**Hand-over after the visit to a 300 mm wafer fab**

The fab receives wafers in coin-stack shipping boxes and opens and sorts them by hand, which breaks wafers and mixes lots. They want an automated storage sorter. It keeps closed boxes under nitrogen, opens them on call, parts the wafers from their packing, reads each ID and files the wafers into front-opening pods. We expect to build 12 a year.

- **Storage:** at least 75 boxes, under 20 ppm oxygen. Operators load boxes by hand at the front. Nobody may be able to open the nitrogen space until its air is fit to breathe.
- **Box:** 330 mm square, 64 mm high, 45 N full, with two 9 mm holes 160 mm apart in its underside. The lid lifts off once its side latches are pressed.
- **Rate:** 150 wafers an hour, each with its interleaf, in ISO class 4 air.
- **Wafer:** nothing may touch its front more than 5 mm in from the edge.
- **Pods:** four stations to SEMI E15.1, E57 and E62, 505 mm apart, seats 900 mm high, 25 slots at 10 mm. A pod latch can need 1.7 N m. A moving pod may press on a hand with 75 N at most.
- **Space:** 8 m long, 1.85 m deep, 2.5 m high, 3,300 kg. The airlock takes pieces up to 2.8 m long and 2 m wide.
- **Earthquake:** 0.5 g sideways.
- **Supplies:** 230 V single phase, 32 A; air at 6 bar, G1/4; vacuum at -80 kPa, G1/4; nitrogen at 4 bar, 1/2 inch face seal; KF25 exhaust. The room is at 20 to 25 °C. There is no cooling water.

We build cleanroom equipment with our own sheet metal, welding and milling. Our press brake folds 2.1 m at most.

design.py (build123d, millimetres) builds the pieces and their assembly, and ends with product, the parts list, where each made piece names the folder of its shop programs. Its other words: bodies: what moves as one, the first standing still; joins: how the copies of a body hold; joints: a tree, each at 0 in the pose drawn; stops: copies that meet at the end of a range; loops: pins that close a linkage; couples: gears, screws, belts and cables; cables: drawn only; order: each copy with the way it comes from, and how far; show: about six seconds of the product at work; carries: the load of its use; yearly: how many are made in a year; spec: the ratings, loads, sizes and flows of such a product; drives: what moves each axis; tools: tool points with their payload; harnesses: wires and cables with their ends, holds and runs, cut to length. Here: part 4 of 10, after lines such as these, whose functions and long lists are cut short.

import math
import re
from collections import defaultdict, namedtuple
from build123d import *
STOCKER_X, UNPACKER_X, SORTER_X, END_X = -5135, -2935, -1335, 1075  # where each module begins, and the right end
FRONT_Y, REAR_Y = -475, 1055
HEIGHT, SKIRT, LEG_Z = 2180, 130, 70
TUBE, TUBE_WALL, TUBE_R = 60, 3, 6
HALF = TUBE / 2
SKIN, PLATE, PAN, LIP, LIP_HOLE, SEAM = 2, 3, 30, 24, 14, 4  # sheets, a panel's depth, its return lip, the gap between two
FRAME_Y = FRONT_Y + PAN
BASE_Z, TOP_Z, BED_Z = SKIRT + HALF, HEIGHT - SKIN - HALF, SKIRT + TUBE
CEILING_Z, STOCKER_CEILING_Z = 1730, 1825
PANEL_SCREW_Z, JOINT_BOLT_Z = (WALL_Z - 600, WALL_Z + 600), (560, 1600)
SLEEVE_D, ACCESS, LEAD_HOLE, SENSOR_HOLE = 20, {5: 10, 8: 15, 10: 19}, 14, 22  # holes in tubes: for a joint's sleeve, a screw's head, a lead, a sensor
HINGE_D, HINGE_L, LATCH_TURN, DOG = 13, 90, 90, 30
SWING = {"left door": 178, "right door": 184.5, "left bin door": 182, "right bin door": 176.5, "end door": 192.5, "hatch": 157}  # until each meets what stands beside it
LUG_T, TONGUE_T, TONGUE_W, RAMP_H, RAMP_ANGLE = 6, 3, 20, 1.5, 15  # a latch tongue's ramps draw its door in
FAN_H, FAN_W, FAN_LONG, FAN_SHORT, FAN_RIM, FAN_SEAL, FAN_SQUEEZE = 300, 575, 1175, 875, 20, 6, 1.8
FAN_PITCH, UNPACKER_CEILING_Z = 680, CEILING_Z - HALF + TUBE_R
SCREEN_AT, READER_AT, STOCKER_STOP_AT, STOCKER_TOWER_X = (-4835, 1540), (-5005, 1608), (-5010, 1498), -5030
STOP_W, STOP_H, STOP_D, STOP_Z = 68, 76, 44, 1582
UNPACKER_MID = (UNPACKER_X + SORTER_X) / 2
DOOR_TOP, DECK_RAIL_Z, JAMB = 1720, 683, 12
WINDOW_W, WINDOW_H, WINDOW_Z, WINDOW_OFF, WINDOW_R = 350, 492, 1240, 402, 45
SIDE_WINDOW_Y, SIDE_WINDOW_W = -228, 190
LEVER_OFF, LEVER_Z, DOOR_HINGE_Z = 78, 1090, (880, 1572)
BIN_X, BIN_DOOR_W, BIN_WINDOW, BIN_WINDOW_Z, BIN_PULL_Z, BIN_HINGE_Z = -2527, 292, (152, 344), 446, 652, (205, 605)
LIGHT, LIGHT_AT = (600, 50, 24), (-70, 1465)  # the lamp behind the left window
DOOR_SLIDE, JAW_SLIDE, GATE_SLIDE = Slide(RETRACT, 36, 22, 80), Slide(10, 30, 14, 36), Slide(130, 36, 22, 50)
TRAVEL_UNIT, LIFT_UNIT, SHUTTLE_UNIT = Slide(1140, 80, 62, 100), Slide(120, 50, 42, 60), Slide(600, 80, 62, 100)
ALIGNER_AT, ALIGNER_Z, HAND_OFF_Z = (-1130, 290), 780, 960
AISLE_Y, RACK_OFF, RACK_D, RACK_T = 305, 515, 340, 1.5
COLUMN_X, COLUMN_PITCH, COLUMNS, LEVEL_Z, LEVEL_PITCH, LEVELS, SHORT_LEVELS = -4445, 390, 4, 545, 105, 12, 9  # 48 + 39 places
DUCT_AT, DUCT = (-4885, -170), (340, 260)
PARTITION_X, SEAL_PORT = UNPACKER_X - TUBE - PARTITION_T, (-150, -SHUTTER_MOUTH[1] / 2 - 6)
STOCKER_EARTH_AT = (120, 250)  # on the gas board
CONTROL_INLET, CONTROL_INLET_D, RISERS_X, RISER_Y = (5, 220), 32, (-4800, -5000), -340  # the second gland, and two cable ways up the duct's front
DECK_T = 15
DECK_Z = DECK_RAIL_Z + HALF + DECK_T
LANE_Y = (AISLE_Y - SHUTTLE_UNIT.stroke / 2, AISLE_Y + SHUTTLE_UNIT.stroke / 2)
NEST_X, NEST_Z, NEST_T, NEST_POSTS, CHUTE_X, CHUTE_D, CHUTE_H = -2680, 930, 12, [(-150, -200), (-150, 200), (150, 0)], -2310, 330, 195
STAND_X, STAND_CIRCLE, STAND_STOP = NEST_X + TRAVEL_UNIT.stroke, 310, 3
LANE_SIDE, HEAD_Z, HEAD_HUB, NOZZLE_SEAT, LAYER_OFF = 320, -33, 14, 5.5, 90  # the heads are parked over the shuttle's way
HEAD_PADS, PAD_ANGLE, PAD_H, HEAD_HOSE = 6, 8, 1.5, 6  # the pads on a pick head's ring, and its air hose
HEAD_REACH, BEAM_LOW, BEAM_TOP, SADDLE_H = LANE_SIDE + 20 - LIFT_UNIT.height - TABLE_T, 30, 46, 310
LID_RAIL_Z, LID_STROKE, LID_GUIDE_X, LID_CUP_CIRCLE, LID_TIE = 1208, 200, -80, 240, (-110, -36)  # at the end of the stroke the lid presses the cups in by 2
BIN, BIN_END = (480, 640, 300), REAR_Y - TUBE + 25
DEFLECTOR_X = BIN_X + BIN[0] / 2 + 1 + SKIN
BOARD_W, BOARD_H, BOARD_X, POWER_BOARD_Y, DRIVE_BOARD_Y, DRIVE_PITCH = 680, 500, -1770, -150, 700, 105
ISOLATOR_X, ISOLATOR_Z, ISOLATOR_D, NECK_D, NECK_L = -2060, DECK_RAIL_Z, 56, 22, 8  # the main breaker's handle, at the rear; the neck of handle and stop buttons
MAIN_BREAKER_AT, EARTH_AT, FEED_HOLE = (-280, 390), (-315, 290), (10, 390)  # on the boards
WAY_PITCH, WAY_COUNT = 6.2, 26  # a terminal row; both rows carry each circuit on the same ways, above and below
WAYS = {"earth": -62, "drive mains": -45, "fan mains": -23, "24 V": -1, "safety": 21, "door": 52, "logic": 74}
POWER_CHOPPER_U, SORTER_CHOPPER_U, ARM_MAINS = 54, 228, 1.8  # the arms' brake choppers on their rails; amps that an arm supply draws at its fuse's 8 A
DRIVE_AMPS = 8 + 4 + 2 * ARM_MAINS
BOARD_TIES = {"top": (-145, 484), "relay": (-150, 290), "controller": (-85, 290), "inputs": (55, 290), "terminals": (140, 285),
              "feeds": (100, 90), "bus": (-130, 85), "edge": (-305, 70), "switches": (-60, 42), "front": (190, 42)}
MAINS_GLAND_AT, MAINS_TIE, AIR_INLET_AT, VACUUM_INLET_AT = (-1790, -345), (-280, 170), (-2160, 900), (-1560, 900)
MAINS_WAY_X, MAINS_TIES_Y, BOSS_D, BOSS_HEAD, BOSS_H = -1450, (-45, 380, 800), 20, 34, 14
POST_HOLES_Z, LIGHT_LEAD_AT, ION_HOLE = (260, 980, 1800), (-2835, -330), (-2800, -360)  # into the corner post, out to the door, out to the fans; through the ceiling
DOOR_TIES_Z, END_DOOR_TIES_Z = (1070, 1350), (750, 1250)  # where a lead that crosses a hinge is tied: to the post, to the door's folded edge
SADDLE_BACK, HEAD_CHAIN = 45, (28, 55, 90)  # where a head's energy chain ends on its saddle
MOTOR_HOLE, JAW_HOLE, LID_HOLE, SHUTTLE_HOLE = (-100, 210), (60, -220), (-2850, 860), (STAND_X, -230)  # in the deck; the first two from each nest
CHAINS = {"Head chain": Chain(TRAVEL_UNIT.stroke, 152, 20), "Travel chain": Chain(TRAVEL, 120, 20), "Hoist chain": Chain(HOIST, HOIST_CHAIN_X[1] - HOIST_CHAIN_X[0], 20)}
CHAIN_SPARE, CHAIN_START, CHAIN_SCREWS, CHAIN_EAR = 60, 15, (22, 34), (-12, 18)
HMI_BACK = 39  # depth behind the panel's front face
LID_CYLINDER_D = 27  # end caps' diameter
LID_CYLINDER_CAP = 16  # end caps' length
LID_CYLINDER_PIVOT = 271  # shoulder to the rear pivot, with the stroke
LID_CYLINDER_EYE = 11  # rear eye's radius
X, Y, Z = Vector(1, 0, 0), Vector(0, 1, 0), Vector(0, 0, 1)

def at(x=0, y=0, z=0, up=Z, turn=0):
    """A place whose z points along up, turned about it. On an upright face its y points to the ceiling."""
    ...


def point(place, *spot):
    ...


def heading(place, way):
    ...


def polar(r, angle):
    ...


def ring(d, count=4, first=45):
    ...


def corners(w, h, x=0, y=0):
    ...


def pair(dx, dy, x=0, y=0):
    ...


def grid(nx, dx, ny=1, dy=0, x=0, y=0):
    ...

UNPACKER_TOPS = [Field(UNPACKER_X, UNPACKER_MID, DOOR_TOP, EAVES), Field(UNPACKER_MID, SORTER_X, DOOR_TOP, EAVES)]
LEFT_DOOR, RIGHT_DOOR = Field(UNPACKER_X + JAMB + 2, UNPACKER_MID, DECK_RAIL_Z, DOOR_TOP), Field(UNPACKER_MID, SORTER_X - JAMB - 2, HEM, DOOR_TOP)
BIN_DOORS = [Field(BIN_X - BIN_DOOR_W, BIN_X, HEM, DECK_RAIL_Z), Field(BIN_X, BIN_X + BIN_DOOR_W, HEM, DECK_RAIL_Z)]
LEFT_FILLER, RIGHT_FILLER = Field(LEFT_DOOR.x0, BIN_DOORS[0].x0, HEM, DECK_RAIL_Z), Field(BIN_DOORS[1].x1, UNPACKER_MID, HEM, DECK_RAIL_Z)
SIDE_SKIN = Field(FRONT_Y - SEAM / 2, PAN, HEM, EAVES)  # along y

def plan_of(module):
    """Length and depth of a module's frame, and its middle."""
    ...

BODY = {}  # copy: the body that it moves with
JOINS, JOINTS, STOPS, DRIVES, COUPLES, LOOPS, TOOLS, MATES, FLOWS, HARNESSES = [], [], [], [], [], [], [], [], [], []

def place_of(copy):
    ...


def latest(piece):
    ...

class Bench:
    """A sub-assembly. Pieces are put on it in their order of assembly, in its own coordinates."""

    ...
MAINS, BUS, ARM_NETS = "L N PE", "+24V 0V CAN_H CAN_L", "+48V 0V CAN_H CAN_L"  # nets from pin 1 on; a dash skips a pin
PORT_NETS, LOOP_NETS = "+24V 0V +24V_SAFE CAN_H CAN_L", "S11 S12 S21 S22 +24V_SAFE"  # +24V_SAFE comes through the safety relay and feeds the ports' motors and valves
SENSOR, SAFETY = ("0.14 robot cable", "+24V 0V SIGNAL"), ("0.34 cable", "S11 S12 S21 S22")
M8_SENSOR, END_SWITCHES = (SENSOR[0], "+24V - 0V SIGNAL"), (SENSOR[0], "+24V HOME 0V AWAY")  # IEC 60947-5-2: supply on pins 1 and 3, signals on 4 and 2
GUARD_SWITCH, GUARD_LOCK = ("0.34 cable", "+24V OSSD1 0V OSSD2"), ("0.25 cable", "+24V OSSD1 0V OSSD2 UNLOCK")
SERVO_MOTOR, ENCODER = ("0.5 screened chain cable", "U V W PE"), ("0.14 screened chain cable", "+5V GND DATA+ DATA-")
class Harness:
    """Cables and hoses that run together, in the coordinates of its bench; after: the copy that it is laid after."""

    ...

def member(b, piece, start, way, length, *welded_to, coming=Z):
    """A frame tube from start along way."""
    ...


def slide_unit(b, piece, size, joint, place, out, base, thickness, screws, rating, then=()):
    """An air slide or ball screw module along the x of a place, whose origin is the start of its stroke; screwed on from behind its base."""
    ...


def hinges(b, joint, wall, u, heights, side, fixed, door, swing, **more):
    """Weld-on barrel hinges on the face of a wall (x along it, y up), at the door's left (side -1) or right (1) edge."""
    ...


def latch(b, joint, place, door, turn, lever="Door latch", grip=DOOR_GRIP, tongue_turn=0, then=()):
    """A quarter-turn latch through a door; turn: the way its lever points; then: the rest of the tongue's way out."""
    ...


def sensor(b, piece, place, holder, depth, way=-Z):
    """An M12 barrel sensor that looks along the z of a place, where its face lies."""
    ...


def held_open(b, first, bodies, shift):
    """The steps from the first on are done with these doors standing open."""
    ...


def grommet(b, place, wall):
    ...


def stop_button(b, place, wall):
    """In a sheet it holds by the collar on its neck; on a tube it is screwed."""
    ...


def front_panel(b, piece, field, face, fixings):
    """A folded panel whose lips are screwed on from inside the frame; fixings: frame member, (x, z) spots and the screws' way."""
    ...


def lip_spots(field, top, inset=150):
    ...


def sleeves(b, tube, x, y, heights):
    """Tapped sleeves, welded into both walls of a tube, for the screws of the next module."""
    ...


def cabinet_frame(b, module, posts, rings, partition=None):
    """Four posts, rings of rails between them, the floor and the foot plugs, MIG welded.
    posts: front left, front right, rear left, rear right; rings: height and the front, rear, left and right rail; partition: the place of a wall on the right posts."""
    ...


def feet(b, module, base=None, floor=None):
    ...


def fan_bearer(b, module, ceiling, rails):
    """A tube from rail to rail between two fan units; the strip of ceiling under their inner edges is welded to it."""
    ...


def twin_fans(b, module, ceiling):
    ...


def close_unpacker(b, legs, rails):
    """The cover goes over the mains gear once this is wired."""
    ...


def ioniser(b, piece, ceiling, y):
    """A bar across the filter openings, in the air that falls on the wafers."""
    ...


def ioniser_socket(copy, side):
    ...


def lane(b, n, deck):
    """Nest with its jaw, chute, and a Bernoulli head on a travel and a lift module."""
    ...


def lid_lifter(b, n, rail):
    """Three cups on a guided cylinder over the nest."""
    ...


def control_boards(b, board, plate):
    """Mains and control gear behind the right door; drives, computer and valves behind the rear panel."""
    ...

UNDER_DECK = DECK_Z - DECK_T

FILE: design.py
def servo_lines(h, name, axis, first, motor, leads, out, brake=False):
    """Motor and encoder cable from one of the drive board's eight axes; first: their way to the first hold. Gives the ends at the motor."""
    unit, x = f"Servo drive-{axis // 4 + 1}", BOARD_X + 300 - DRIVE_PITCH * (axis // 4) - 20 * (axis % 4)
    lines = ((name + " motor", "pluggable 5.08", 470, SERVO_MOTOR[0], SERVO_MOTOR[1] + " BRAKE+ BRAKE-" * brake, 2), (name + " encoder", "Micro-Fit", 550, *ENCODER))
    for (line, by, z, *cable), lead in zip(lines, leads):
        pins = len(cable[1].split())
        h.end(line + " plug", unit, f"{by} {pins}", (x, DRIVE_BOARD_Y + 169, z), Y, Z, keyed="coding pins")
        h.end(line, motor, f"Micro-Fit 2x{pins // 2}", lead, out, keyed="plug for the motor, socket for the encoder")
        h.run(line + " plug", (x, DRIVE_BOARD_Y + 265, z + 45), *first)
        h.cable(line + " plug", line, *cable)
    return [line[0] for line in lines]


def valve(h, name, station, first):
    """The two ports of one valve of the manifold, and their way up to the deck."""
    x = BOARD_X - 9.5 + 13 * station
    h.end(name + " valve", "Valve manifold-1", "fitting", (x, DRIVE_BOARD_Y + 70, 300), Y, Z, pitch=12)
    h.run(name + " valve", (x + 15, DRIVE_BOARD_Y + 190, 400), *first)


def sensor_input(h, name, socket, first, cable=M8_SENSOR):
    """A sensor's cable to one of the sockets at the manifold's end, which stand in rows of four."""
    x, row = BOARD_X + 230 + 20 * (socket % 4), socket // 4
    h.end(name + " input", "Valve manifold-1", "M8 4", (x, DRIVE_BOARD_Y + 70, 300 - 20 * row), Y, keyed="numbered sleeves", fitted_in_place=True)
    h.run(name + " input", (x - 30, DRIVE_BOARD_Y + 215 + 8 * row, 380 - 15 * row), (x - 60, DRIVE_BOARD_Y + 285, 520), *first)
    h.cable(name + " input", name, *cable)


def chain(b, piece, place, bed, way, driver, face, ear, side=-Y):
    """An energy chain that starts along the x of a place and bends toward its y. Its fixed end is screwed to the bed on the side given, by default the one away from y;
    the bracket of its moving end to the driver, whose face looks along z (1) or against it (-1), by an ear toward y (1) or away (-1)."""
    stroke, across, h = CHAINS[piece]
    wall = h / 2 - 2 - 0.5 * abs(side.Z)
    b.screw("M3x8", place * at(*(side * wall), -side), [(u * heading(at(up=-side), X).X, 0) for u in CHAIN_SCREWS], b.put(piece, place, way), bed, kind="Flat screw")
    seat = place * at(stroke / 2, across, -face * h / 2, face * Z)
    end = b.put("Chain end", seat, heading(seat, Z * 25), BODY[driver])
    b.screw("M4x10", seat * Pos(0, 0, 2.5), [(CHAIN_EAR[0], face * ear * CHAIN_EAR[1])], end, driver, kind="Button screw")


def chain_run(h, piece, fixed, moving, n=1, drawn=(0, 0, 0)):
    """The run in a chain; fixed, moving: the name of the hold before each end, and what holds it; drawn: how far the ties draw a thin bundle aside."""
    size, place = CHAINS[piece], place_of(f"{piece}-{n}")
    for (name, holder), spot in ((fixed, (0, 0)), (moving, (size.stroke / 2, size.across))):
        h.hold(name, point(place, *spot) + drawn, heading(place, X), **holder)
    bend = point(place, (size.stroke + CHAIN_SPARE + size.across) / 2, size.across / 2)
    h.run(fixed[0], round(size.stroke / 2 + math.pi * size.across / 2 + CHAIN_SPARE), bend, moving[0], chain=True)

def lane_lines(b, n):
    """Under the deck to a lane's travel module and jaw; a chain beside the lane feeds the head's lift."""
    h, deck, (_, v, w) = Harness(b, f"lane {n}", "@lane 2 lid lifter"), "Deck-1", HEAD_CHAIN
    y, side, saddle = LANE_Y[n - 1], 2 * n - 3, place_of(f"Head saddle-{n}")
    track, anchor = y + side * LANE_SIDE, place_of(f"Head chain-{n}").position
    h.pad("start", (BOARD_X - 90, y + side * 340, UNDER_DECK - 10), X, deck)
    h.pad("end", (NEST_X + 180, y + side * 270, UNDER_DECK - 7), X, deck)
    chain_run(h, "Head chain", ("anchor", {"tie": deck, "after": f"Head chain-{n}"}), ("saddle", {"tie": f"Head saddle-{n}"}), n, (0, -1.5 * side, -1.5))
    first = [(-1690, 940, 660), "start"]
    if side < 0:
        h.hold("rear", (-1450, 900, UNDER_DECK - 20), Y)
        for name, along in (("middle", 450), ("front", -60)):
            h.pad(name, (-1450, along, UNDER_DECK - 10), Y, deck)
        h.run("rear", "middle", "front", (-1480, -310, 703), "start", cover="braid")
        first = [(-1455, 972, 670), "rear"]
    h.run("start", "end", cover="braid")
    h.run("start", anchor + (-30, -25 * side, -105), anchor + (-85, 0, -55), "anchor", cover="braid")
    for lead in servo_lines(h, "lift", 2 * n - 1, first, f"Lift module-{n}", [point(saddle, -20 * side, 0, z) for z in (52, 30)], -X, True):
        h.run("saddle", point(saddle, -45 * side, v + 12, w + 5), point(saddle, -95 * side, 30, w - 16), lead)
    hole = (NEST_X + MOTOR_HOLE[0], y + side * MOTOR_HOLE[1])
    for lead in servo_lines(h, "travel", 2 * n - 2, first, f"Travel module-{n}", [(hole[0] + k, track, DECK_Z + 61) for k in (8, -8)], Z):
        h.run("end", (hole[0] + 70, hole[1], UNDER_DECK - 55), (*hole, DECK_Z), (hole[0], (hole[1] + track) / 2, DECK_Z + 120), lead)
    hole = (NEST_X + JAW_HOLE[0], y + JAW_HOLE[1])
    h.end("jaw", f"Jaw slide-{n}", "fitting", (NEST_X + JAW_SLIDE.width / 2, hole[1], NEST_Z + 7), X, Y, pitch=9)
    h.run("end", (hole[0] + 25, hole[1] + 25 * side, UNDER_DECK - 35), (*hole, DECK_Z), (*hole, NEST_Z - NEST_T), "jaw")
    valve(h, "jaw", n - 1, first)
    h.hoses("jaw valve", "jaw", 2)
    h.end("jaw switches", f"Jaw slide-{n}", "lead", (NEST_X + JAW_SLIDE.width / 2, hole[1] - 15, NEST_Z + 7), X)
    h.run("end", (hole[0] + 25, hole[1] + 25 * side - 7, UNDER_DECK - 35), (hole[0], hole[1] - 5, DECK_Z), (hole[0], hole[1] - 5, NEST_Z - NEST_T), "jaw switches")
    sensor_input(h, "jaw switches", 8 - n, first, END_SWITCHES)
    h.end("nest", f"Proximity sensor-{n}", "lead", point(place_of(f"Proximity sensor-{n}"), 0, 0, -26), -Z)
    h.run("end", (hole[0] + 25, hole[1] + 25 * side + 7, UNDER_DECK - 35), (hole[0], hole[1] + 5, UNDER_DECK), (hole[0], hole[1] + 12, DECK_Z + 25), "nest")
    sensor_input(h, "nest", 5 - 2 * n, first)

    # From the chain up the saddle's back, and in an arch over the lift to the head
    arm = place_of(f"Head arm-{n}")
    h.hold("neck", point(saddle, HEAD_CHAIN[0] + 4, SADDLE_BACK + 4, SADDLE_H - 40), Z, tie=f"Head saddle-{n}")
    h.hold("beam", point(arm, 12, -125, BEAM_TOP + 4), Y, tie=f"Head arm-{n}")
    h.end("head", f"Head arm-{n}", "fitting", point(arm, 0, -HEAD_REACH, BEAM_TOP), Z)
    h.end("layer", f"Layer sensor-{n}", "lead", point(arm, 0, LAYER_OFF - HEAD_REACH, 50), Z)
    h.run("saddle", point(saddle, -25 * side, v + 4, w + 35), point(saddle, 20, v - 4, w + 120), "neck", 345, point(saddle, 28, 35, SADDLE_H + 75), point(saddle, 20, -40, SADDLE_H + 95), point(arm, 12, -75, BEAM_TOP + 20), "beam")
    h.run("beam", point(arm, 10, -165, BEAM_TOP + 28), point(arm, 3, -187, BEAM_TOP + 34), "layer")
    h.run("beam", point(arm, 18, -200, BEAM_TOP + 14), point(arm, 8, 28 - HEAD_REACH, BEAM_TOP + 38), "head")
    valve(h, "head", 12 - n, first)
    h.hoses("head valve", "head", 1, HEAD_HOSE)
    sensor_input(h, "layer", 4 - 2 * n, first)
    return h, first


def shuttle_lines(h, first):
    for lead in servo_lines(h, "shuttle", 4, first, "Shuttle module-1", [(STAND_X + k, LANE_Y[0] - 180, DECK_Z + 45) for k in (-6, 6)], -Y):
        h.run("front", (STAND_X + 50, SHUTTLE_HOLE[1] + 40, UNDER_DECK - 55), (*SHUTTLE_HOLE, UNDER_DECK), lead)


def lid_lines(h, first):
    rail, top = UNPACKER_X + TUBE + 5, LID_RAIL_Z + HALF + 15
    h.pad("lid rail", (rail, 760, LID_RAIL_Z), Y, "Lid rail-1")
    h.run("end", (LID_HOLE[0] + 50, LID_HOLE[1], UNDER_DECK - 35), (*LID_HOLE, DECK_Z), (rail + 5, LID_HOLE[1] - 20, LID_RAIL_Z - 60), "lid rail", cover="braid")
    for n, y in enumerate(LANE_Y, 1):
        name = lambda what: f"lid {n} {what}"
        h.hold(name("bracket"), (NEST_X + LID_TIE[0], y + LID_TIE[1], top + 4), X, tie=f"Lid bracket-{n}")
        h.run("lid rail", (rail, y - 60, LID_RAIL_Z), (rail + 15, y - 90, top), name("bracket"))
        valve(h, f"lid {n}", n + 1, first)
        for port, z in (("rod end", LID_CYLINDER_CAP / 2), ("cap end", LID_CYLINDER_PIVOT - LID_CYLINDER_EYE - LID_CYLINDER_CAP / 2)):
            h.end(name(port), f"Lid cylinder-{n}", "fitting", (NEST_X, y - LID_CYLINDER_D / 2 + 5, top + z), -Y)
            h.run(name("bracket"), (NEST_X - 30, y - 65, top + z * 0.8), name(port))
            h.hoses(name("valve"), name(port))
        middle = (LID_CYLINDER_PIVOT - LID_CYLINDER_EYE) / 2
        h.end(name("switches"), f"Lid cylinder-{n}", "lead", (NEST_X, y - LID_CYLINDER_D / 2, top + middle), -Y)
        h.run(name("bracket"), (NEST_X - 30, y - 60, top + middle * 0.7), name("switches"))
        sensor_input(h, name("switches"), 3 + n, first, END_SWITCHES)
        plate, cups = place_of(f"Lid plate-{n}"), [name(f"cup {k}") for k in (3, 1, 2)]
        for k, spot in enumerate(ring(LID_CUP_CIRCLE, 3, 0), 1):
            h.end(name(f"cup {k}"), f"Lid plate-{n}", "fitting", point(plate, *spot, 12), Z)
        over = lambda *angles: [point(plate, *polar(LID_CUP_CIRCLE / 2, angle), 62) for angle in angles]
        h.run(name("bracket"), 340, point(plate, -55, -50, 75), point(plate, -50, -62, 170), point(plate, -62, -130, 165), cups[0], *over(265, 335), cups[1], *over(25, 95), cups[2])
        valve(h, name("vacuum"), 11 + n, first)
        for here, there in zip([name("vacuum valve"), *cups], cups):
            h.hoses(here, there)


def jumper(b, name, first, second, *spots, **words):
    """A short link between two ends (copy, kind, spot, way out, row, pitch), laid once the modules are bolted together; words: of the first end."""
    h = Harness(b, name, latest("Screw M10x20"))
    for word, (*end, pitch) in (("out", first), ("in", second)):
        h.end(word, *end, **({"pitch": pitch} if pitch else {}))
    h.words["ends"]["out"] |= words
    h.words["ends"]["in"] |= {word: words[word] for word in words if word == "keyed"}
    h.run("out", *spots, "in")
    return h


def terminals(copy, u, v, depth, by="ferrule", pitch=WAY_PITCH, board="Power board-1"):
    """An end on the top (v over 0) or underside of a unit on a board, in the board's coordinates."""
    spot = point(place_of(board).inverse() * place_of(copy), u, v, depth)
    return copy, by, spot, Y if v > 0 else -Y, X if by == "ferrule" else Z, pitch if by == "ferrule" else 0


class BoardHarness(Harness):
    """A harness that begins on the power board, in that board's coordinates until it leaves."""

    def __init__(self, b, name, *ties):
        super().__init__(b.within(place_of("Power board-1")), name, latest("Screw M10x20"))
        self.machine = b
        for tie in ties:
            self.hold(tie, (*BOARD_TIES[tie], 9), X, tie="Power board-1")

    def on(self, name, *terminal, **words):
        *end, pitch = terminals(*terminal, **words)
        self.end(name, *end, **({"pitch": pitch} if pitch else {"keyed": "numbered sleeves", "fitted_in_place": True}))

    def leave(self):
        self.b = self.machine


def mains_lines(b):
    """The fab's cable sags under the floor, and comes up through a gland to the main breaker and the earth screw."""
    h, (x, y), under = BoardHarness(b, "mains"), MAINS_GLAND_AT, SKIRT - SKIN - 10
    h.on("breaker", "Main breaker-1", 0, -65, 30, pitch=25)
    h.end("earth", "Earth screw M6x10-2", "ring M6", (*EARTH_AT, 0), -Y, Z)
    h.hold("board", (*MAINS_TIE, 10), Y, tie="Power board-1")
    spot, along = h.mark("cores", (MAINS_TIE[0], MAINS_TIE[1] + 40, 10), Y)
    h.words["ends"]["cores"] = {"by": "strip", "at": spot, "along": along}
    h.run("cores", "breaker")
    h.run("cores", (MAINS_TIE[0] - 12, MAINS_TIE[1] + 75, 32), (EARTH_AT[0] - 8, EARTH_AT[1] - 62, 24), "earth")  # the earth core is the last to let go
    h.leave()
    h.hold("gland", (x, y, SKIRT + 25), Z, by="Mains gland-2")
    for name, v in zip(("hanger", "middle", "rear"), MAINS_TIES_Y):
        h.hold(name, (MAINS_WAY_X, v, under), Y, tie="Unpacker floor-1")
    spot, out = h.mark("fab", (MAINS_WAY_X, REAR_Y, under), -Y, True)
    h.words["ends"]["fab"] = {"by": "open", "at": spot, "out": out}
    h.run("fab", "rear", "middle", "hanger", (MAINS_WAY_X - 8, -160, 72), (-1480, -275, 34), (-1570, -345, 24), (x + 95, y - 5, 32), (x + 15, y, 75), "gland")
    h.run("gland", (x - 35, y + 15, 235), (x - 130, y + 75, 235), (BOARD_X + MAINS_TIE[0] + 35, POWER_BOARD_Y - 55, 225), "board", 40, "cores")
    h.words["cables"].append({"kind": "3x6 rubber cable H07RN-F", "d": 17, "from": "fab", "to": "cores", "cores": [[net, pin, pin, colour, 22 * (net != "PE")] for net, pin, colour in h.cores(MAINS)]})
    h.wires("cores", "breaker", "6 mm2", "L N", 22)
    h.words["wires"].append(["PE", "cores.3", "earth.1", "6 mm2 green-yellow"])


def power_lines(b):
    """On the power board: main breaker, three breakers, two contactors in series, both supplies, and the terminals."""
    p, h = b.within(place_of("Power board-1")), BoardHarness(b, "breakers", "top")
    h.on("main", "Main breaker-1", 0, 65, 30, pitch=25)
    for n, breaker in enumerate(("Breaker-1", "Small breaker-1", "Small breaker-2"), 1):
        h.on(f"breaker {n}", breaker, 0, 42.5, 25, pitch=17.8)
        h.run("top", (40 * n - 125, 490 + 6 * n, 20), f"breaker {n}")
        h.wires("main", f"breaker {n}", "4 mm2 flex", "L N", (DRIVE_AMPS, 4, 3)[n - 1])
    h.run("main", (-245, 515, 22), "top", cover="braid")
    jumper(p, "contactors", terminals("Contactor-2", 0, 42.5, 50, pitch=12), terminals("Contactor-1", 0, 42.5, 50, pitch=12), (-145, 478, 52)).wires("out", "in", "2.5 mm2", "L N", DRIVE_AMPS)
    jumper(p, "24 V", terminals("Power supply-1", 25, -62.5, 90), terminals("Terminal row-1", WAYS["24 V"], 28, 22)).wires("out", "in", "4 mm2", "+24V 0V", 16)
    for n, board in enumerate(("Power board-1", "Sorter board-1"), 1):
        ends = [terminals(f"{piece}-{n}", u, v, depth, pitch=7, board=board) for piece, u, v, depth in (("Arm supply", 15, 62.5, 75), ("Arm fuse", 0, 42.5, 42))]
        jumper(b.within(place_of(board)), f"48 V {n}", *ends, tuple((ends[0][2] + ends[1][2]) / 2 + 45 * Y)).wires("out", "in", "1.5 mm2", "+48V 0V", 8)
        ends = [terminals(f"{piece}-{n}", 0, -42.5, depth, pitch=7, board=board) for piece, depth in (("Arm fuse", 42), ("Brake chopper", (28, 62)[n - 1]))]
        h = jumper(b.within(place_of(board)), f"chopper {n}", *ends, tuple((ends[0][2] + ends[1][2]) / 2 - 45 * Y), after=ends[0][0])
        h.words["ends"]["in"]["after"] = ends[1][0]  # each is wired before its neighbours go on
        h.wires("out", "in", "1.5 mm2", "+48V 0V", 8)
    for n in (1, 2):  # each coil has a safety output of its own, and a mirror contact that reports back
        jumper(p, f"coil {n}", terminals("Safety relay-1", 30 * n - 45, 50, 72), terminals(f"Contactor-{n}", 0, -42.5, 62)).wires("out", "in", "0.75 mm2", f"COIL{n} 0V +24V MIRROR{n}", 0.25)

    h = BoardHarness(b, "power board", "relay", "controller", "inputs", "terminals")
    h.end("earth", "Earth screw M6x10-2", "ring M6", (*EARTH_AT, 0), X, Z)
    h.run("earth", (-240, 290, 6), "relay")
    h.run("relay", "controller", "inputs", "terminals", cover="braid")
    for name, tie, *terminal, pitch in (
            ("drives on", "relay", "Contactor-1", -8, -42.5, 25, 12), ("drives off", "controller", "Contactor-2", 0, -42.5, 25, 12), ("drives fused", "controller", "Breaker-1", 0, -42.5, 25, 17.8),
            ("fans fused", "inputs", "Small breaker-1", 0, -42.5, 25, 17.8), ("supply fused", "inputs", "Small breaker-2", 0, -42.5, 25, 17.8), ("supply", "terminals", "Power supply-1", -20, -62.5, 35, 6.2),
            ("arm supply", "terminals", "Arm supply-1", -25, -62.5, 45, 6.2), ("drive mains", "terminals", "Terminal row-1", WAYS["drive mains"], 28, 22, 6.2), ("arm mains", "terminals", "Terminal row-1", WAYS["drive mains"], 28, 8, 6.2),
            ("fan mains", "terminals", "Terminal row-1", WAYS["fan mains"], 28, 22, 6.2), ("24 V", "terminals", "Terminal row-1", WAYS["24 V"], 28, 8, 6.2), ("sorter loop", "terminals", "Terminal row-1", WAYS["safety"], 28, 8, 6.2),
            ("earth bar", "terminals", "Terminal row-1", WAYS["earth"], 28, 8, 6.2), ("block", "terminals", "Input output block-1", 25, 50, 22, 5), ("cpu", "inputs", "Controller-1", 45, 50, 37.5, 5),
            ("relay supply", "relay", "Safety relay-1", -2, 50, 25, 5), ("relay loop", "relay", "Safety relay-1", -20, 50, 45, 5), ("relay door", "controller", "Safety relay-1", 18, 50, 45, 5),
            ("sorter door", "terminals", "Terminal row-1", WAYS["door"], 28, 8, 6.2), ("logic", "terminals", "Terminal row-1", WAYS["logic"], 28, 22, 6.2)):
        h.on(name, *terminal, pitch=pitch)
        h.run(tie, name)
    for line in (("drives fused", "drives off", "4 mm2 flex", "L N", DRIVE_AMPS), ("drives on", "drive mains", "4 mm2 flex", "L N", DRIVE_AMPS), ("fans fused", "fan mains", "1.5 mm2", "L N", 4), ("supply fused", "supply", "1.5 mm2", "L N", 2.3),
                 ("arm mains", "arm supply", "2.5 mm2 flex", MAINS, ARM_MAINS), ("24 V", "block", "1.5 mm2", "+24V 0V", 4), ("logic", "cpu", "0.75 mm2", "+24V 0V", 1), ("logic", "relay supply", "0.75 mm2", "+24V 0V", 4.5),
                 ("relay loop", "sorter loop", "0.75 mm2", LOOP_NETS, 3.2), ("relay door", "sorter door", "0.5 mm2", GUARD_LOCK[1]), ("earth", "earth bar", "6 mm2", "PE")):
        h.wires(*line)
    h.words["wires"].append(["PE", "earth.1", "supply.3", "1.5 mm2 green-yellow"])


def feed_lines(b):
    """From the power board over the floor: to the drive board, and through the second gland to the stocker's terminal, earth screw, flush valve, touch panel and fans."""
    h = BoardHarness(b, "feeds", "feeds", "bus", "edge")
    for name, tie, *terminal in (
            ("drives", "feeds", "Terminal row-1", WAYS["drive mains"], -28, 7), ("computer", "feeds", "Terminal row-1", WAYS["24 V"], -28, 7), ("fans", "feeds", "Terminal row-1", WAYS["fan mains"], -28, 7),
            ("valves", "bus", "Input output block-1", -40, -50, 30, "pluggable 3.81 4"), ("terminal", "bus", "Input output block-1", -58, -50, 30, "pluggable 3.81 4"),
            ("network", "bus", "Controller-1", 50, -50, 20, "RJ45"), ("screen", "bus", "Controller-1", 25, -50, 20, "RJ45"), ("loop", "edge", "Safety relay-1", -24, -50, 25, "pluggable 3.81 4"),
            ("dump", "edge", "Safety relay-1", 8, -50, 20, "pluggable 3.81 4"), ("earth", "feeds", "Terminal row-1", WAYS["earth"], -28, 7)):
        h.on(name + " out", *terminal)
        h.run(name + " out", tie)
    h.leave()
    left, hole, board = BOARD_X - BOARD_W / 2 - 55, point(place_of("Drive board-1"), *FEED_HOLE), place_of("Gas board-1")
    h.pad("floor", (left, -60, SKIRT + 12), Y, "Unpacker floor-1")
    h.pad("middle", (left + 160, 330, SKIRT + 9), Y + X, "Unpacker floor-1")
    h.hold("back", hole + (0, -PLATE - 9, -290), Z, tie="Drive board-1")
    h.hold("hole", hole + (0, 25, 0), Y)
    h.run("feeds", "bus", "edge", (left + 15, POWER_BOARD_Y + 5, 172), "floor", "middle", (hole.X - 25, 620, 150), "back", hole + (0, -75, -85), hole + (0, -40, -8), "hole", cover="braid")
    for name, copy, by, spot, out, *way in (
            ("drives", "Servo drive-2", "pluggable 5.08 3", (25, 84, 45), Y, (-1745, 780, 585), (-1680, 760, 665)), ("computer", "Computer-1", "pluggable 5.08 2", (-110, 65, 45), -X, (-1800, 775, 555)),
            ("network", "Computer-1", "RJ45", (-110, 25, 45), -X, (-1805, 785, 525)), ("valves", "Valve manifold-1", "pluggable 3.81 4", (130, 40, 55), Y, (-1775, 785, 470)),
            ("dump", "Air service unit-1", "pluggable 3.81 4", (-47, 60, 30), -X, (-1800, 790, 480), (-1865, 745, 380))):
        unit = place_of(copy)
        h.end(name, copy, by, point(unit, *spot), heading(unit, out), Y, fitted_in_place=True)
        h.run("hole", *way, name)
    h.end("flush out", "Air service unit-1", "fitting", point(place_of("Air service unit-1"), -30, -50, 50), Y)
    h.run("hole", (-1795, 815, 495), (-1860, 875, 370), (-1940, 850, 265), "flush out")
    y, z = CONTROL_INLET
    h.hold("gland", (PARTITION_X - 25, y, z), X, by="Mains gland-1")
    bearers = [f"bearer {k}" for k in range(COLUMNS, 0, -1)]
    for k, name in enumerate(reversed(bearers)):
        h.pad(name, (COLUMN_X + COLUMN_PITCH * (k - 0.5), y, BED_Z + 8), X, f"Bed bearer-{k + 1}")
    h.pad("bins", (BIN_X + 12, -20, SKIRT + 9), X, "Unpacker floor-1")
    h.run("floor", (left - 70, -15, SKIRT + 10), "bins", (BIN_X - 150, -20, SKIRT + 10), (BIN_X - 260, -10, SKIRT + 35), (UNPACKER_X + TUBE, y, z - 6), "gland", *bearers, cover="braid")
    h.pad("sill", (STOCKER_X + 46, 400, BED_Z + 6), Y, "Side sill-1")
    h.hold("gas board", point(board, 174, 270, 6), Z, tie="Gas board-1")
    h.run("bearer 1", (STOCKER_X + 130, 40, BED_Z + 8), "sill", (STOCKER_X + 50, 770, 250), (STOCKER_X + 58, 815, 330), "gas board", cover="braid")
    for name, u in (("terminal", 42), ("loop", 27)):
        h.end(name, "Stocker terminal-1", "pluggable 3.81 4", point(place_of("Stocker terminal-1"), u, -44, 22), -Z, Y, keyed="coding pins", fitted_in_place=True)
        h.run("gas board", name)
    h.end("flush", "Purge valves-1", "fitting", point(place_of("Purge valves-1"), 50, 15, 10), -X)
    h.run("gas board", point(board, 135, 318, 14), "flush")
    h.hoses("flush out", "flush", 1, 8)
    h.end("earth", "Earth screw M6x10-1", "ring M6", point(board, *STOCKER_EARTH_AT), Z, Y)
    h.run("gas board", point(board, 160, 298, 6), point(board, 130, 298, 5), "earth")
    h.wires("earth out", "earth", "4 mm2 flex", "PE")
    x, wall, fan = RISERS_X[0], DUCT_AT[1] - DUCT[1] / 2 - 6, place_of("Long fan unit-1")
    for name, z in (("low", 620), ("waist", 980), ("high", 1340)):
        h.pad(name, (x, wall, z), Z, "Return duct half-2")
    h.end("screen", "Touch panel-1", "RJ45", (x, FRONT_Y + HMI_BACK, SCREEN_AT[1] - 40), Y, fitted_in_place=True)
    h.end("fans", "Long fan unit-1", "pluggable 5.08 3", point(fan, 2 - FAN_W / 2, -500, 130), -X, Y, fitted_in_place=True)
    h.run("bearer 1", (x + 30, -60, 215), (x, wall - 10, 290), "low", "waist", "high", cover="braid")
    h.run("high", (x, wall - 25, SCREEN_AT[1] - 65), "screen")
    h.run("high", (x + 12, wall - 4, 1600), (x, RISER_Y, STOCKER_CEILING_Z), (x + 60, RISER_Y + 40, 1940), "fans")
    for name, *cable in (("drives", "2.5 cable", MAINS, 8), ("computer", "1.5 cable", "+24V 0V", 3.8), ("fans", "1.5 cable", MAINS, 1.3), ("valves", "0.5 screened cable", BUS, 1), ("terminal", "0.75 screened cable", BUS, 3.5),
                         ("loop", *SAFETY), ("dump", SAFETY[0], "DUMP1 DUMP2 0V VENTED", 0.2)):
        h.cable(name + " out", name, *cable)
    for name in ("network", "screen"):
        h.ready_made(name + " out", name, "Cat6", 5.5)


def link_lines(b):
    """From unit to unit: mains and bus of the servo drives, the fans of each pair, the lanes' ionisers, and air and vacuum from their inlets in the floor."""
    def on(copy, by, spot, out):
        unit = place_of(copy)
        return copy, by, point(unit, *spot), heading(unit, out), None if by == "fitting" else Y, 0

    top = SKIRT + BOARD_H
    jumper(b, "drive mains", on("Servo drive-2", "pluggable 5.08 3", (-25, 84, 45), Y), on("Servo drive-1", "pluggable 5.08 3", (-25, 84, 45), Y), (BOARD_X + 242, 745, top + 40)).cable("out", "in", "2.5 cable", MAINS, 3)
    jumper(b, "drive bus", on("Computer-1", "RJ45", (-110, -20, 60), -X), on("Servo drive-2", "RJ45", (25, 84, 130), Y), (BOARD_X - 35, 800, 500), (BOARD_X + 40, 840, top - 20), (BOARD_X + 95, 835, top + 35)).ready_made("out", "in", "Cat6", 5.5)
    jumper(b, "drive link", on("Servo drive-2", "RJ45", (-25, 84, 130), Y), on("Servo drive-1", "RJ45", (-25, 84, 130), Y), (BOARD_X + 242, 830, top + 45)).ready_made("out", "in", "Cat6", 5.5)
    for name, first, second, side in (("stocker fans", 1, 2, 1), ("unpacker fans", 4, 3, -1)):
        ends = [on(f"Long fan unit-{n}", "pluggable 5.08 3", (way * (FAN_W / 2 - 2), v, 130), way * X) for n, way, v in ((first, side, -500), (second, -side, -350))]
        jumper(b, name, *ends, (ends[0][2] + ends[1][2]) / 2).cable("out", "in", "1.5 cable", MAINS, 0.7)
    h = Harness(b, "ioniser link", latest("Screw M10x20"))
    for n, side in ((1, 1), (2, -1)):
        socket = ioniser_socket(f"Ioniser-{n}", 1)
        h.end(f"bar {n}", f"Ioniser-{n}", "pluggable 3.81 2", socket, X, Z)
        h.pad(f"pad {n}", (socket.X + 55, socket.Y + 160 * side, UNPACKER_CEILING_Z - 3), Y, "Unpacker ceiling-1")
        h.run(f"bar {n}", socket + (55, 30 * side, 5), f"pad {n}")
    h.run("pad 1", "pad 2")
    h.cable("bar 1", "bar 2", "0.5 cable", "+24V 0V", 0.5)
    jumper(b, "air inlet", on("Supply boss-1", "fitting", (0, 0, BOSS_H), Z), on("Air service unit-1", "fitting", (47, 55, 25), X), (AIR_INLET_AT[0], 870, 290), (AIR_INLET_AT[0] + 20, 760, 345)).hoses("out", "in", 1, 10)
    jumper(b, "manifold air", on("Air service unit-1", "fitting", (-47, -25, 25), -X), on("Valve manifold-1", "fitting", (170, -20, 20), X)).hoses("out", "in", 1, 10)
    # Pick heads and inflatable seals take their air ahead of the dump valve, so that a stop drops no wafer and opens no seal
    jumper(b, "holding air", on("Air service unit-1", "fitting", (-47, 5, 25), -X), on("Valve manifold-1", "fitting", (170, 10, 20), X)).hoses("out", "in", 1, 8)
    jumper(b, "vacuum inlet", on("Supply boss-2", "fitting", (0, 0, BOSS_H), Z), on("Valve manifold-1", "fitting", (-71.5, -22, 70), Z), (VACUUM_INLET_AT[0], 875, 245)).hoses("out", "in", 1, 10)


def unpacker_lines(b):
    """Through the corner post to the right door's stop button, and over the ceiling to fans, door switches, ioniser and lamp."""
    h = BoardHarness(b, "unpacker front", "switches", "front")
    for name, tie, *terminal in (
            ("stop", "switches", "Safety relay-1", 24, -50, 40, "pluggable 3.81 4"), ("switch 1", "switches", "Safety relay-1", 24, -50, 68, "pluggable 3.81 4"), ("switch 2", "switches", "Safety relay-1", 8, -50, 68, "pluggable 3.81 4"),
            ("ioniser", "front", "Input output block-1", 35, -50, 40, "pluggable 3.81 2"), ("lamp", "front", "Input output block-1", 55, -50, 40, "pluggable 3.81 2")):
        h.on(name + " out", *terminal)
        h.run(name + " out", (BOARD_TIES[tie][0] - 75, 75, 45), tie)
    h.on("fans out", "Terminal row-1", WAYS["fan mains"], -28, 28)
    h.leave()
    post, y, (low, waist, high), roof = SORTER_X - TUBE, FRAME_Y + HALF, POST_HOLES_Z, UNPACKER_CEILING_Z + PLATE + 6
    h.pad("floor", (post - 85, -310, SKIRT + 9), Y, "Unpacker floor-1")
    h.hold("post", (post + HALF, y, waist - 150), Z)
    for name, z in zip(("low", "waist", "high"), POST_HOLES_Z):  # braid sheathes what lies in the post
        h.hold(name, (post - 4, y, z), X)
    h.run("fans out", (post - 165, -205, 235), (post - 100, -225, 170), "floor")
    h.run("switches", "front", (post - 100, -215, 150), "floor", cover="braid")
    h.run("floor", (post - 80, -368, 185), (post - 62, y + 8, low - 22), "low", cover="ties")
    h.run("low", waist - low - 127, (post + 24, y, low + 12), (post + 36, y, low + 60), "post", cover="braid")
    h.tie("jamb", (post, y, DOOR_TIES_Z[0]), -X, "Corner post-1", 8)
    h.tie("hinge", (RIGHT_DOOR.x1 - SEAM / 2 - SKIN, FRONT_Y + 16, DOOR_TIES_Z[1]), -X, "Right door-1", 8)
    h.pad("door", (post - 45, FRONT_Y + SKIN + 4, STOP_Z - 110), Z, "Right door-1")
    h.end("stop", "Stop guard-2", "M8 4", point(place_of("Stop guard-2"), 0, 0, -NECK_L), Y, fitted_in_place=True)
    h.run("post", 172, (post + 22, y, waist - 18), "waist", cover="braid")
    h.run("waist", (post - 32, y, waist + 28), "jamb")
    h.run("jamb", 325, (post - 25, y - 15, DOOR_TIES_Z[0] + 90), (post - 12, y - 46, DOOR_TIES_Z[1] - 100), "hinge", cover="spiral")
    h.run("hinge", "door")
    h.run("door", (post - 40, FRONT_Y + 35, STOP_Z - 65), (post - 28, FRONT_Y + 88, STOP_Z - 28), "stop")
    for name, x in (("ceiling", post - 170), ("middle", UNPACKER_MID + 270), ("far", LIGHT_LEAD_AT[0] + 150)):
        h.pad(name, (x, -335, roof), X, "Unpacker ceiling-1")
    h.hold("left", (UNPACKER_MID, -335, roof + TUBE), X, by="tape", on=latest("Cross rail"), after="Ioniser-1")
    h.run("post", high - waist + 174, (post + 40, y, waist), (post + 36, y, high - 60), (post + 24, y, high - 12), "high", cover="braid")
    h.run("high", (post - 70, y + 45, high - 25), "ceiling", cover="ties")
    h.run("ceiling", "middle", "left", "far", cover="braid")
    h.end("fans", "Long fan unit-4", "pluggable 5.08 3", point(place_of("Long fan unit-4"), 60, 2 - FAN_LONG / 2, 130), -Y, X, fitted_in_place=True)
    h.run("ceiling", (post - 280, -365, roof + 70), "fans")
    for n, pad in ((1, "left"), (2, "middle")):
        spot = point(place_of(f"Door switch-{n}"), 0, 0, -40)
        h.end(f"switch {n}", f"Door switch-{n}", "lead", spot, Y)
        h.run(pad, spot + (15, 55, 0), spot + (0, 20, 0), f"switch {n}")
    bar, hole = ioniser_socket("Ioniser-1", -1), (ION_HOLE[0], ION_HOLE[1], UNPACKER_CEILING_Z)
    h.end("ioniser", "Ioniser-1", "lead", bar, -X)
    h.pad("lane", (bar.X - 45, bar.Y - 130, UNPACKER_CEILING_Z - 3), Y, "Unpacker ceiling-1")
    h.run("far", Vector(hole) + (35, 5, 30), hole, Vector(hole) + (0, 35, -35), Vector(hole) + (-25, 140, -8), "lane", bar + (-42, -25, 5), "ioniser")
    h.end("lamp", "Work light-1", "lead", (UNPACKER_X - TUBE + LIGHT[2] / 2, LIGHT_LEAD_AT[1], LIGHT_AT[1] + LIGHT[1] / 2), Z)
    h.run("far", (LIGHT_LEAD_AT[0] + 35, LIGHT_LEAD_AT[1], roof + 22), (*LIGHT_LEAD_AT, UNPACKER_CEILING_Z), (LIGHT_LEAD_AT[0] - 30, LIGHT_LEAD_AT[1], 1630), "lamp")
    for name, *cable in (("stop", "0.34 robot cable", SAFETY[1]), ("switch 1", *GUARD_SWITCH), ("switch 2", *GUARD_SWITCH), ("ioniser", "0.5 cable", "+24V 0V", 1), ("lamp", "0.5 cable", "+24V 0V", 0.5), ("fans", "1.5 cable", MAINS, 1.3)):
        h.cable(name + " out", name, *cable)


def bin_door_lines(b):
    """Up the bin post to the release button and the two bin doors' switches."""
    h, post, back = BoardHarness(b, "bin doors"), place_of("Bin post-1").position.X, FRAME_Y + TUBE + 6
    for name, u, depth in (("switch 1", -24, 68), ("switch 2", -8, 68), ("button", -8, 44)):
        h.on(name + " out", "Safety relay-1", u, -50, depth, "pluggable 3.81 4")
    h.leave()
    h.pad("floor", (post + 75, -290, SKIRT + 6), X + Y, "Unpacker floor-1")
    h.pad("post", (post, back, 480), Z, "Bin post-1")
    h.pad("rail", (BIN_X + 190, back, DECK_RAIL_Z - 10), X, "Front deck rail-1")
    h.run("floor", (post + 10, back + 25, 205), "post", (post - 45, back + 4, DECK_RAIL_Z - 45), "rail", cover="braid")
    h.end("button", "Release button-1", "lead", point(place_of("Release button-1"), -11, 0, -18), -X)
    h.run("post", (post - 45, back - 8, 575), (post - 72, FRAME_Y + 5, 618), "button")
    for n in (1, 2):
        spot = point(place_of(f"Door switch-{n + 2}"), 0, 0, -40)
        h.end(f"switch {n}", f"Door switch-{n + 2}", "lead", spot, Y)
        h.run("rail", spot + (35, 93 - 8 * n, 0), spot + (0, 48, 0), f"switch {n}")
    for name, nets in (("switch 1", GUARD_SWITCH[1]), ("switch 2", GUARD_SWITCH[1]), ("button", "+24V RESET LAMP 0V")):
        h.run(name + " out", (BOARD_X - 215, -225, 180), "floor")
        h.cable(name + " out", name, SAFETY[0], nets)

def unpacker():
    b = Bench("unpacker")
    _, deep, x, y = plan_of("Unpacker")
    legs, rails, floor = cabinet_frame(b, "Unpacker", ("Front post", "Corner post", "Rear post", "Rear joint post"), {
        BASE_Z: ("Unpacker front sill", "Unpacker rear rail", "Side sill", "Side sill"), DECK_RAIL_Z: ("Front deck rail", "Rear deck rail", "Cross rail", "Joint rail"),
        CEILING_Z: ("Unpacker ceiling rail", "Unpacker rear rail", "Cross rail", "Cross rail"), TOP_Z: ("Unpacker top rail", "Unpacker rear rail", "Roof rail", "Roof rail")})
    base, waist, head, top = rails.values()
    front, frame_face = at(0, FRONT_Y, 0, -Y), at(0, FRAME_Y, 0, -Y)
    anchors = sleeves(b, legs[3], SORTER_X, REAR_Y - HALF, JOINT_BOLT_Z) + sleeves(b, waist["right"], SORTER_X, PAN + HALF, [DECK_RAIL_Z])
    lid_rail = member(b, "Lid rail", (UNPACKER_X + HALF, FRAME_Y + TUBE, LID_RAIL_Z), Y, deep - 2 * TUBE, legs[0], legs[2], coming=-X)
    member(b, "Bin post", (RIGHT_FILLER.x1 - 20, FRAME_Y + HALF, BED_Z), Z, DECK_RAIL_Z - HALF - BED_Z, base["front"], waist["front"], coming=-Y)
    b.put("Door keeper", frame_face * Pos(x, (DECK_RAIL_Z + CEILING_Z) / 2, -LUG_T), -Y, weld=[waist["front"], head["front"]])
    jambs = [b.put("Door jamb", at(u, FRAME_Y, SKIRT), -Y, weld=leg) for u, leg in ((UNPACKER_X + JAMB / 2, legs[0]), (SORTER_X - JAMB / 2, legs[1]))]
    skin = b.put("Side skin", at(SORTER_X, SIDE_SKIN.x, SIDE_SKIN.z, X), X, weld=[legs[1], base["right"], top["right"]])  # plug welds, ground flush
    fillers = [b.put(piece, frame_face * Pos(f.x, f.z), -Y, weld=[base["front"], waist["front"]]) for piece, f in (("Left filler", LEFT_FILLER), ("Right filler", RIGHT_FILLER))]
    behind = b.put("Bin runner", at(BIN_X, BIN_END, BED_Z), weld=[base["front"], base["rear"]])
    b.put("Deflector", at(DEFLECTOR_X, AISLE_Y), weld=behind)
    boards = [b.put(piece, at(BOARD_X, v, SKIRT, way), weld=floor) for piece, v, way in (("Power board", POWER_BOARD_Y, -Y), ("Drive board", DRIVE_BOARD_Y, Y))]
    for spot in (AIR_INLET_AT, VACUUM_INLET_AT):
        b.hole(floor, at(*spot, SKIRT), BOSS_D + 0.3, SKIN)
        MATES.append([b.put("Supply boss", at(*spot, SKIRT), weld=floor), "G1/4"])
    ceiling = b.put("Unpacker ceiling", at(x, y, UNPACKER_CEILING_Z), weld=head.values())
    fan_bearer(b, "Unpacker", ceiling, head)
    doors = {}
    for side, word, field, low, jamb, filler in zip((-1, 1), ("left", "right"), (LEFT_DOOR, RIGHT_DOOR), BIN_DOORS, jambs, fillers):
        for joint, piece, f, heights, fixed, more in ((word + " door", word.title() + " door", field, DOOR_HINGE_Z, jamb, {"after": {word + " latch": LATCH_TURN}}), (word + " bin door", "Bin door", low, BIN_HINGE_Z, filler, {})):
            doors[joint] = b.put(piece, frame_face * Pos(f.x, f.z), -Y, joint)
            hinges(b, joint, front, f.x1 if side > 0 else f.x0, heights, side, fixed, doors[joint], SWING[joint], **more)
    feet(b, "Unpacker", base, floor)
    # Fitted out, once welded and coated
    b.put("Side pane", at(SORTER_X, SIDE_WINDOW_Y, WINDOW_Z, -X), -X, glue=skin)
    for side, word, low in zip((-1, 1), ("left", "right"), BIN_DOORS):
        d, door = b.within(front, word + " door"), doors[word + " door"]
        d.put("Door pane", at(x + side * WINDOW_OFF, WINDOW_Z, -SKIN, -Z), -Z, glue=door)
        latch(b, word + " latch", front * Pos(x + side * LEVER_OFF, LEVER_Z), door, 180, tongue_turn=90 + 90 * side)
        if side > 0:
            stop_button(d, at(SORTER_X - 78, STOP_Z), door)
        d, door = b.within(front, word + " bin door"), doors[word + " bin door"]
        d.put("Bin pane", at(low.x, BIN_WINDOW_Z, -SKIN, -Z), -Z, glue=door)
        d.put("Door pull", at(low.x, BIN_PULL_Z), clamp=door)  # by its own spring clips
    leaves = [*doors, "left latch", "right latch"]
    first = len(b.steps)
    control_boards(b, *boards)
    held_open(b, first, leaves, -1500 * Y)
    b.hole(floor, at(*MAINS_GLAND_AT, SKIRT), CONTROL_INLET_D, SKIN)
    b.put("Mains gland", at(*MAINS_GLAND_AT, SKIRT), clamp=floor)  # by its own spring clips
    for z in POST_HOLES_Z:
        grommet(b, at(SORTER_X - TUBE, FRAME_Y + HALF, z, -X), legs[1])

    # Deck
    d = b.aside("deck")
    deck = d.put("Deck", at(x, y, DECK_Z - DECK_T))
    for spot in corners(1300, 1360, x, y):  # for eye bolts
        d.hole(deck, at(*spot, DECK_Z), 10, DECK_T, "tap")
    nests = [lane(d, n, deck) for n in (1, 2)]
    table, seat = slide_unit(d, "Shuttle module", SHUTTLE_UNIT, "shuttle", at(STAND_X, LANE_Y[0], DECK_Z, turn=90), 0, deck, DECK_T, ("M6x30", grid(2, 560, 2, 56)), (170, 500, 500))
    s = d.within(at(*seat.position), "shuttle")
    stand = s.put("Stand plate")
    s.screw("M5x16", at(0, 0, 10), pair(50, 80), stand, table, grip=10)
    pins = s.several("Stand pin", [at(*spot) for spot in ring(STAND_CIRCLE, 3, 60)], 20 * Z, press=stand)
    b.fit(d, [2 * Z, 140 * Z, -4 * X, 1700 * Y])
    for v, rail in ((FRAME_Y + HALF + 5, waist["front"]), (REAR_Y - HALF - 5, waist["rear"])):
        b.screw("M6x20", at(x, v, DECK_Z), pair(1100, 0), deck, rail)
    held_open(b, -2, leaves, -1500 * Y)
    for n in (1, 2):
        b.put("Head ring", place_of(f"Pick head-{n}") * Pos(0, 0, -2), [-40 * Z, -300 * X], f"lane {n} lift", glue=f"Pick head-{n}")
        lid_lifter(b, n, lid_rail)
    b.put("Wafer box", at(NEST_X, LANE_Y[1], NEST_Z), -X, rests=nests[1])
    b.put("Wafer", at(STAND_X, LANE_Y[0], HAND_OFF_Z), [5 * Z, 400 * Y, 500 * X], "shuttle", rests=pins)
    for v in LANE_Y:
        ioniser(b, "Ioniser", ceiling, v)
    for field in UNPACKER_TOPS:
        front_panel(b, "Unpacker top panel", field, FRONT_Y, [(head["front"], lip_spots(field, False)), (top["front"], lip_spots(field, True))])
    # Through the open doors
    first = len(b.steps)
    for n in (2, 1):
        place = at(BIN_X, BIN_END - BIN[1] * (2.5 - n), BED_Z + SKIN)
        tub = b.put("Bin", place, -Y, f"bin {n}")
        opened = {"left bin door": 100, "right bin door": 100}
        b.joint("slide", f"bin {n}", place * at(up=-Y), (0, 1500), [(tub, behind)], comes_out=True, lifts_off=True, after={**opened, **({"bin 1": 1500} if n == 2 else {})})
        behind = tub

    for u in (x - 150, x + 150):
        sensor(b, "Door switch", frame_face * Pos(u, DOOR_TOP - 6, -0.5), head["front"], 6, Z)
        b.hole(head["front"], at(u, FRAME_Y + TUBE, DOOR_TOP + 1, Y), SENSOR_HOLE, TUBE_R)
    held_open(b, first, leaves, -1500 * Y)
    for word, u in (("left", BIN_X - 30), ("right", BIN_X + 30)):
        b.hole(waist["front"], at(u, FRAME_Y + TUBE, DECK_RAIL_Z - 12, Y), SENSOR_HOLE, TUBE_R)
        sensor(b, "Door switch", front * Pos(u, DECK_RAIL_Z - 12, -SKIN), waist["front"], PAN + TUBE_R, Z)
        held_open(b, -1, [word + " bin door"], -1500 * Y)
    handle = at(ISOLATOR_X, REAR_Y, ISOLATOR_Z, Y)
    b.hole(waist["rear"], handle, NECK_D, TUBE)
    b.put("Isolator handle", handle, Y, clamp=waist["rear"])  # by the collar on its neck
    button = front * Pos(RIGHT_FILLER.x + 8, 632)
    b.hole(fillers[1], button, 22, SKIN)
    b.put("Release button", button, -Y, clamp=fillers[1])
    twin_fans(b, "Unpacker", ceiling)
    return b, legs, anchors, lambda whole: close_unpacker(whole, legs, rails)
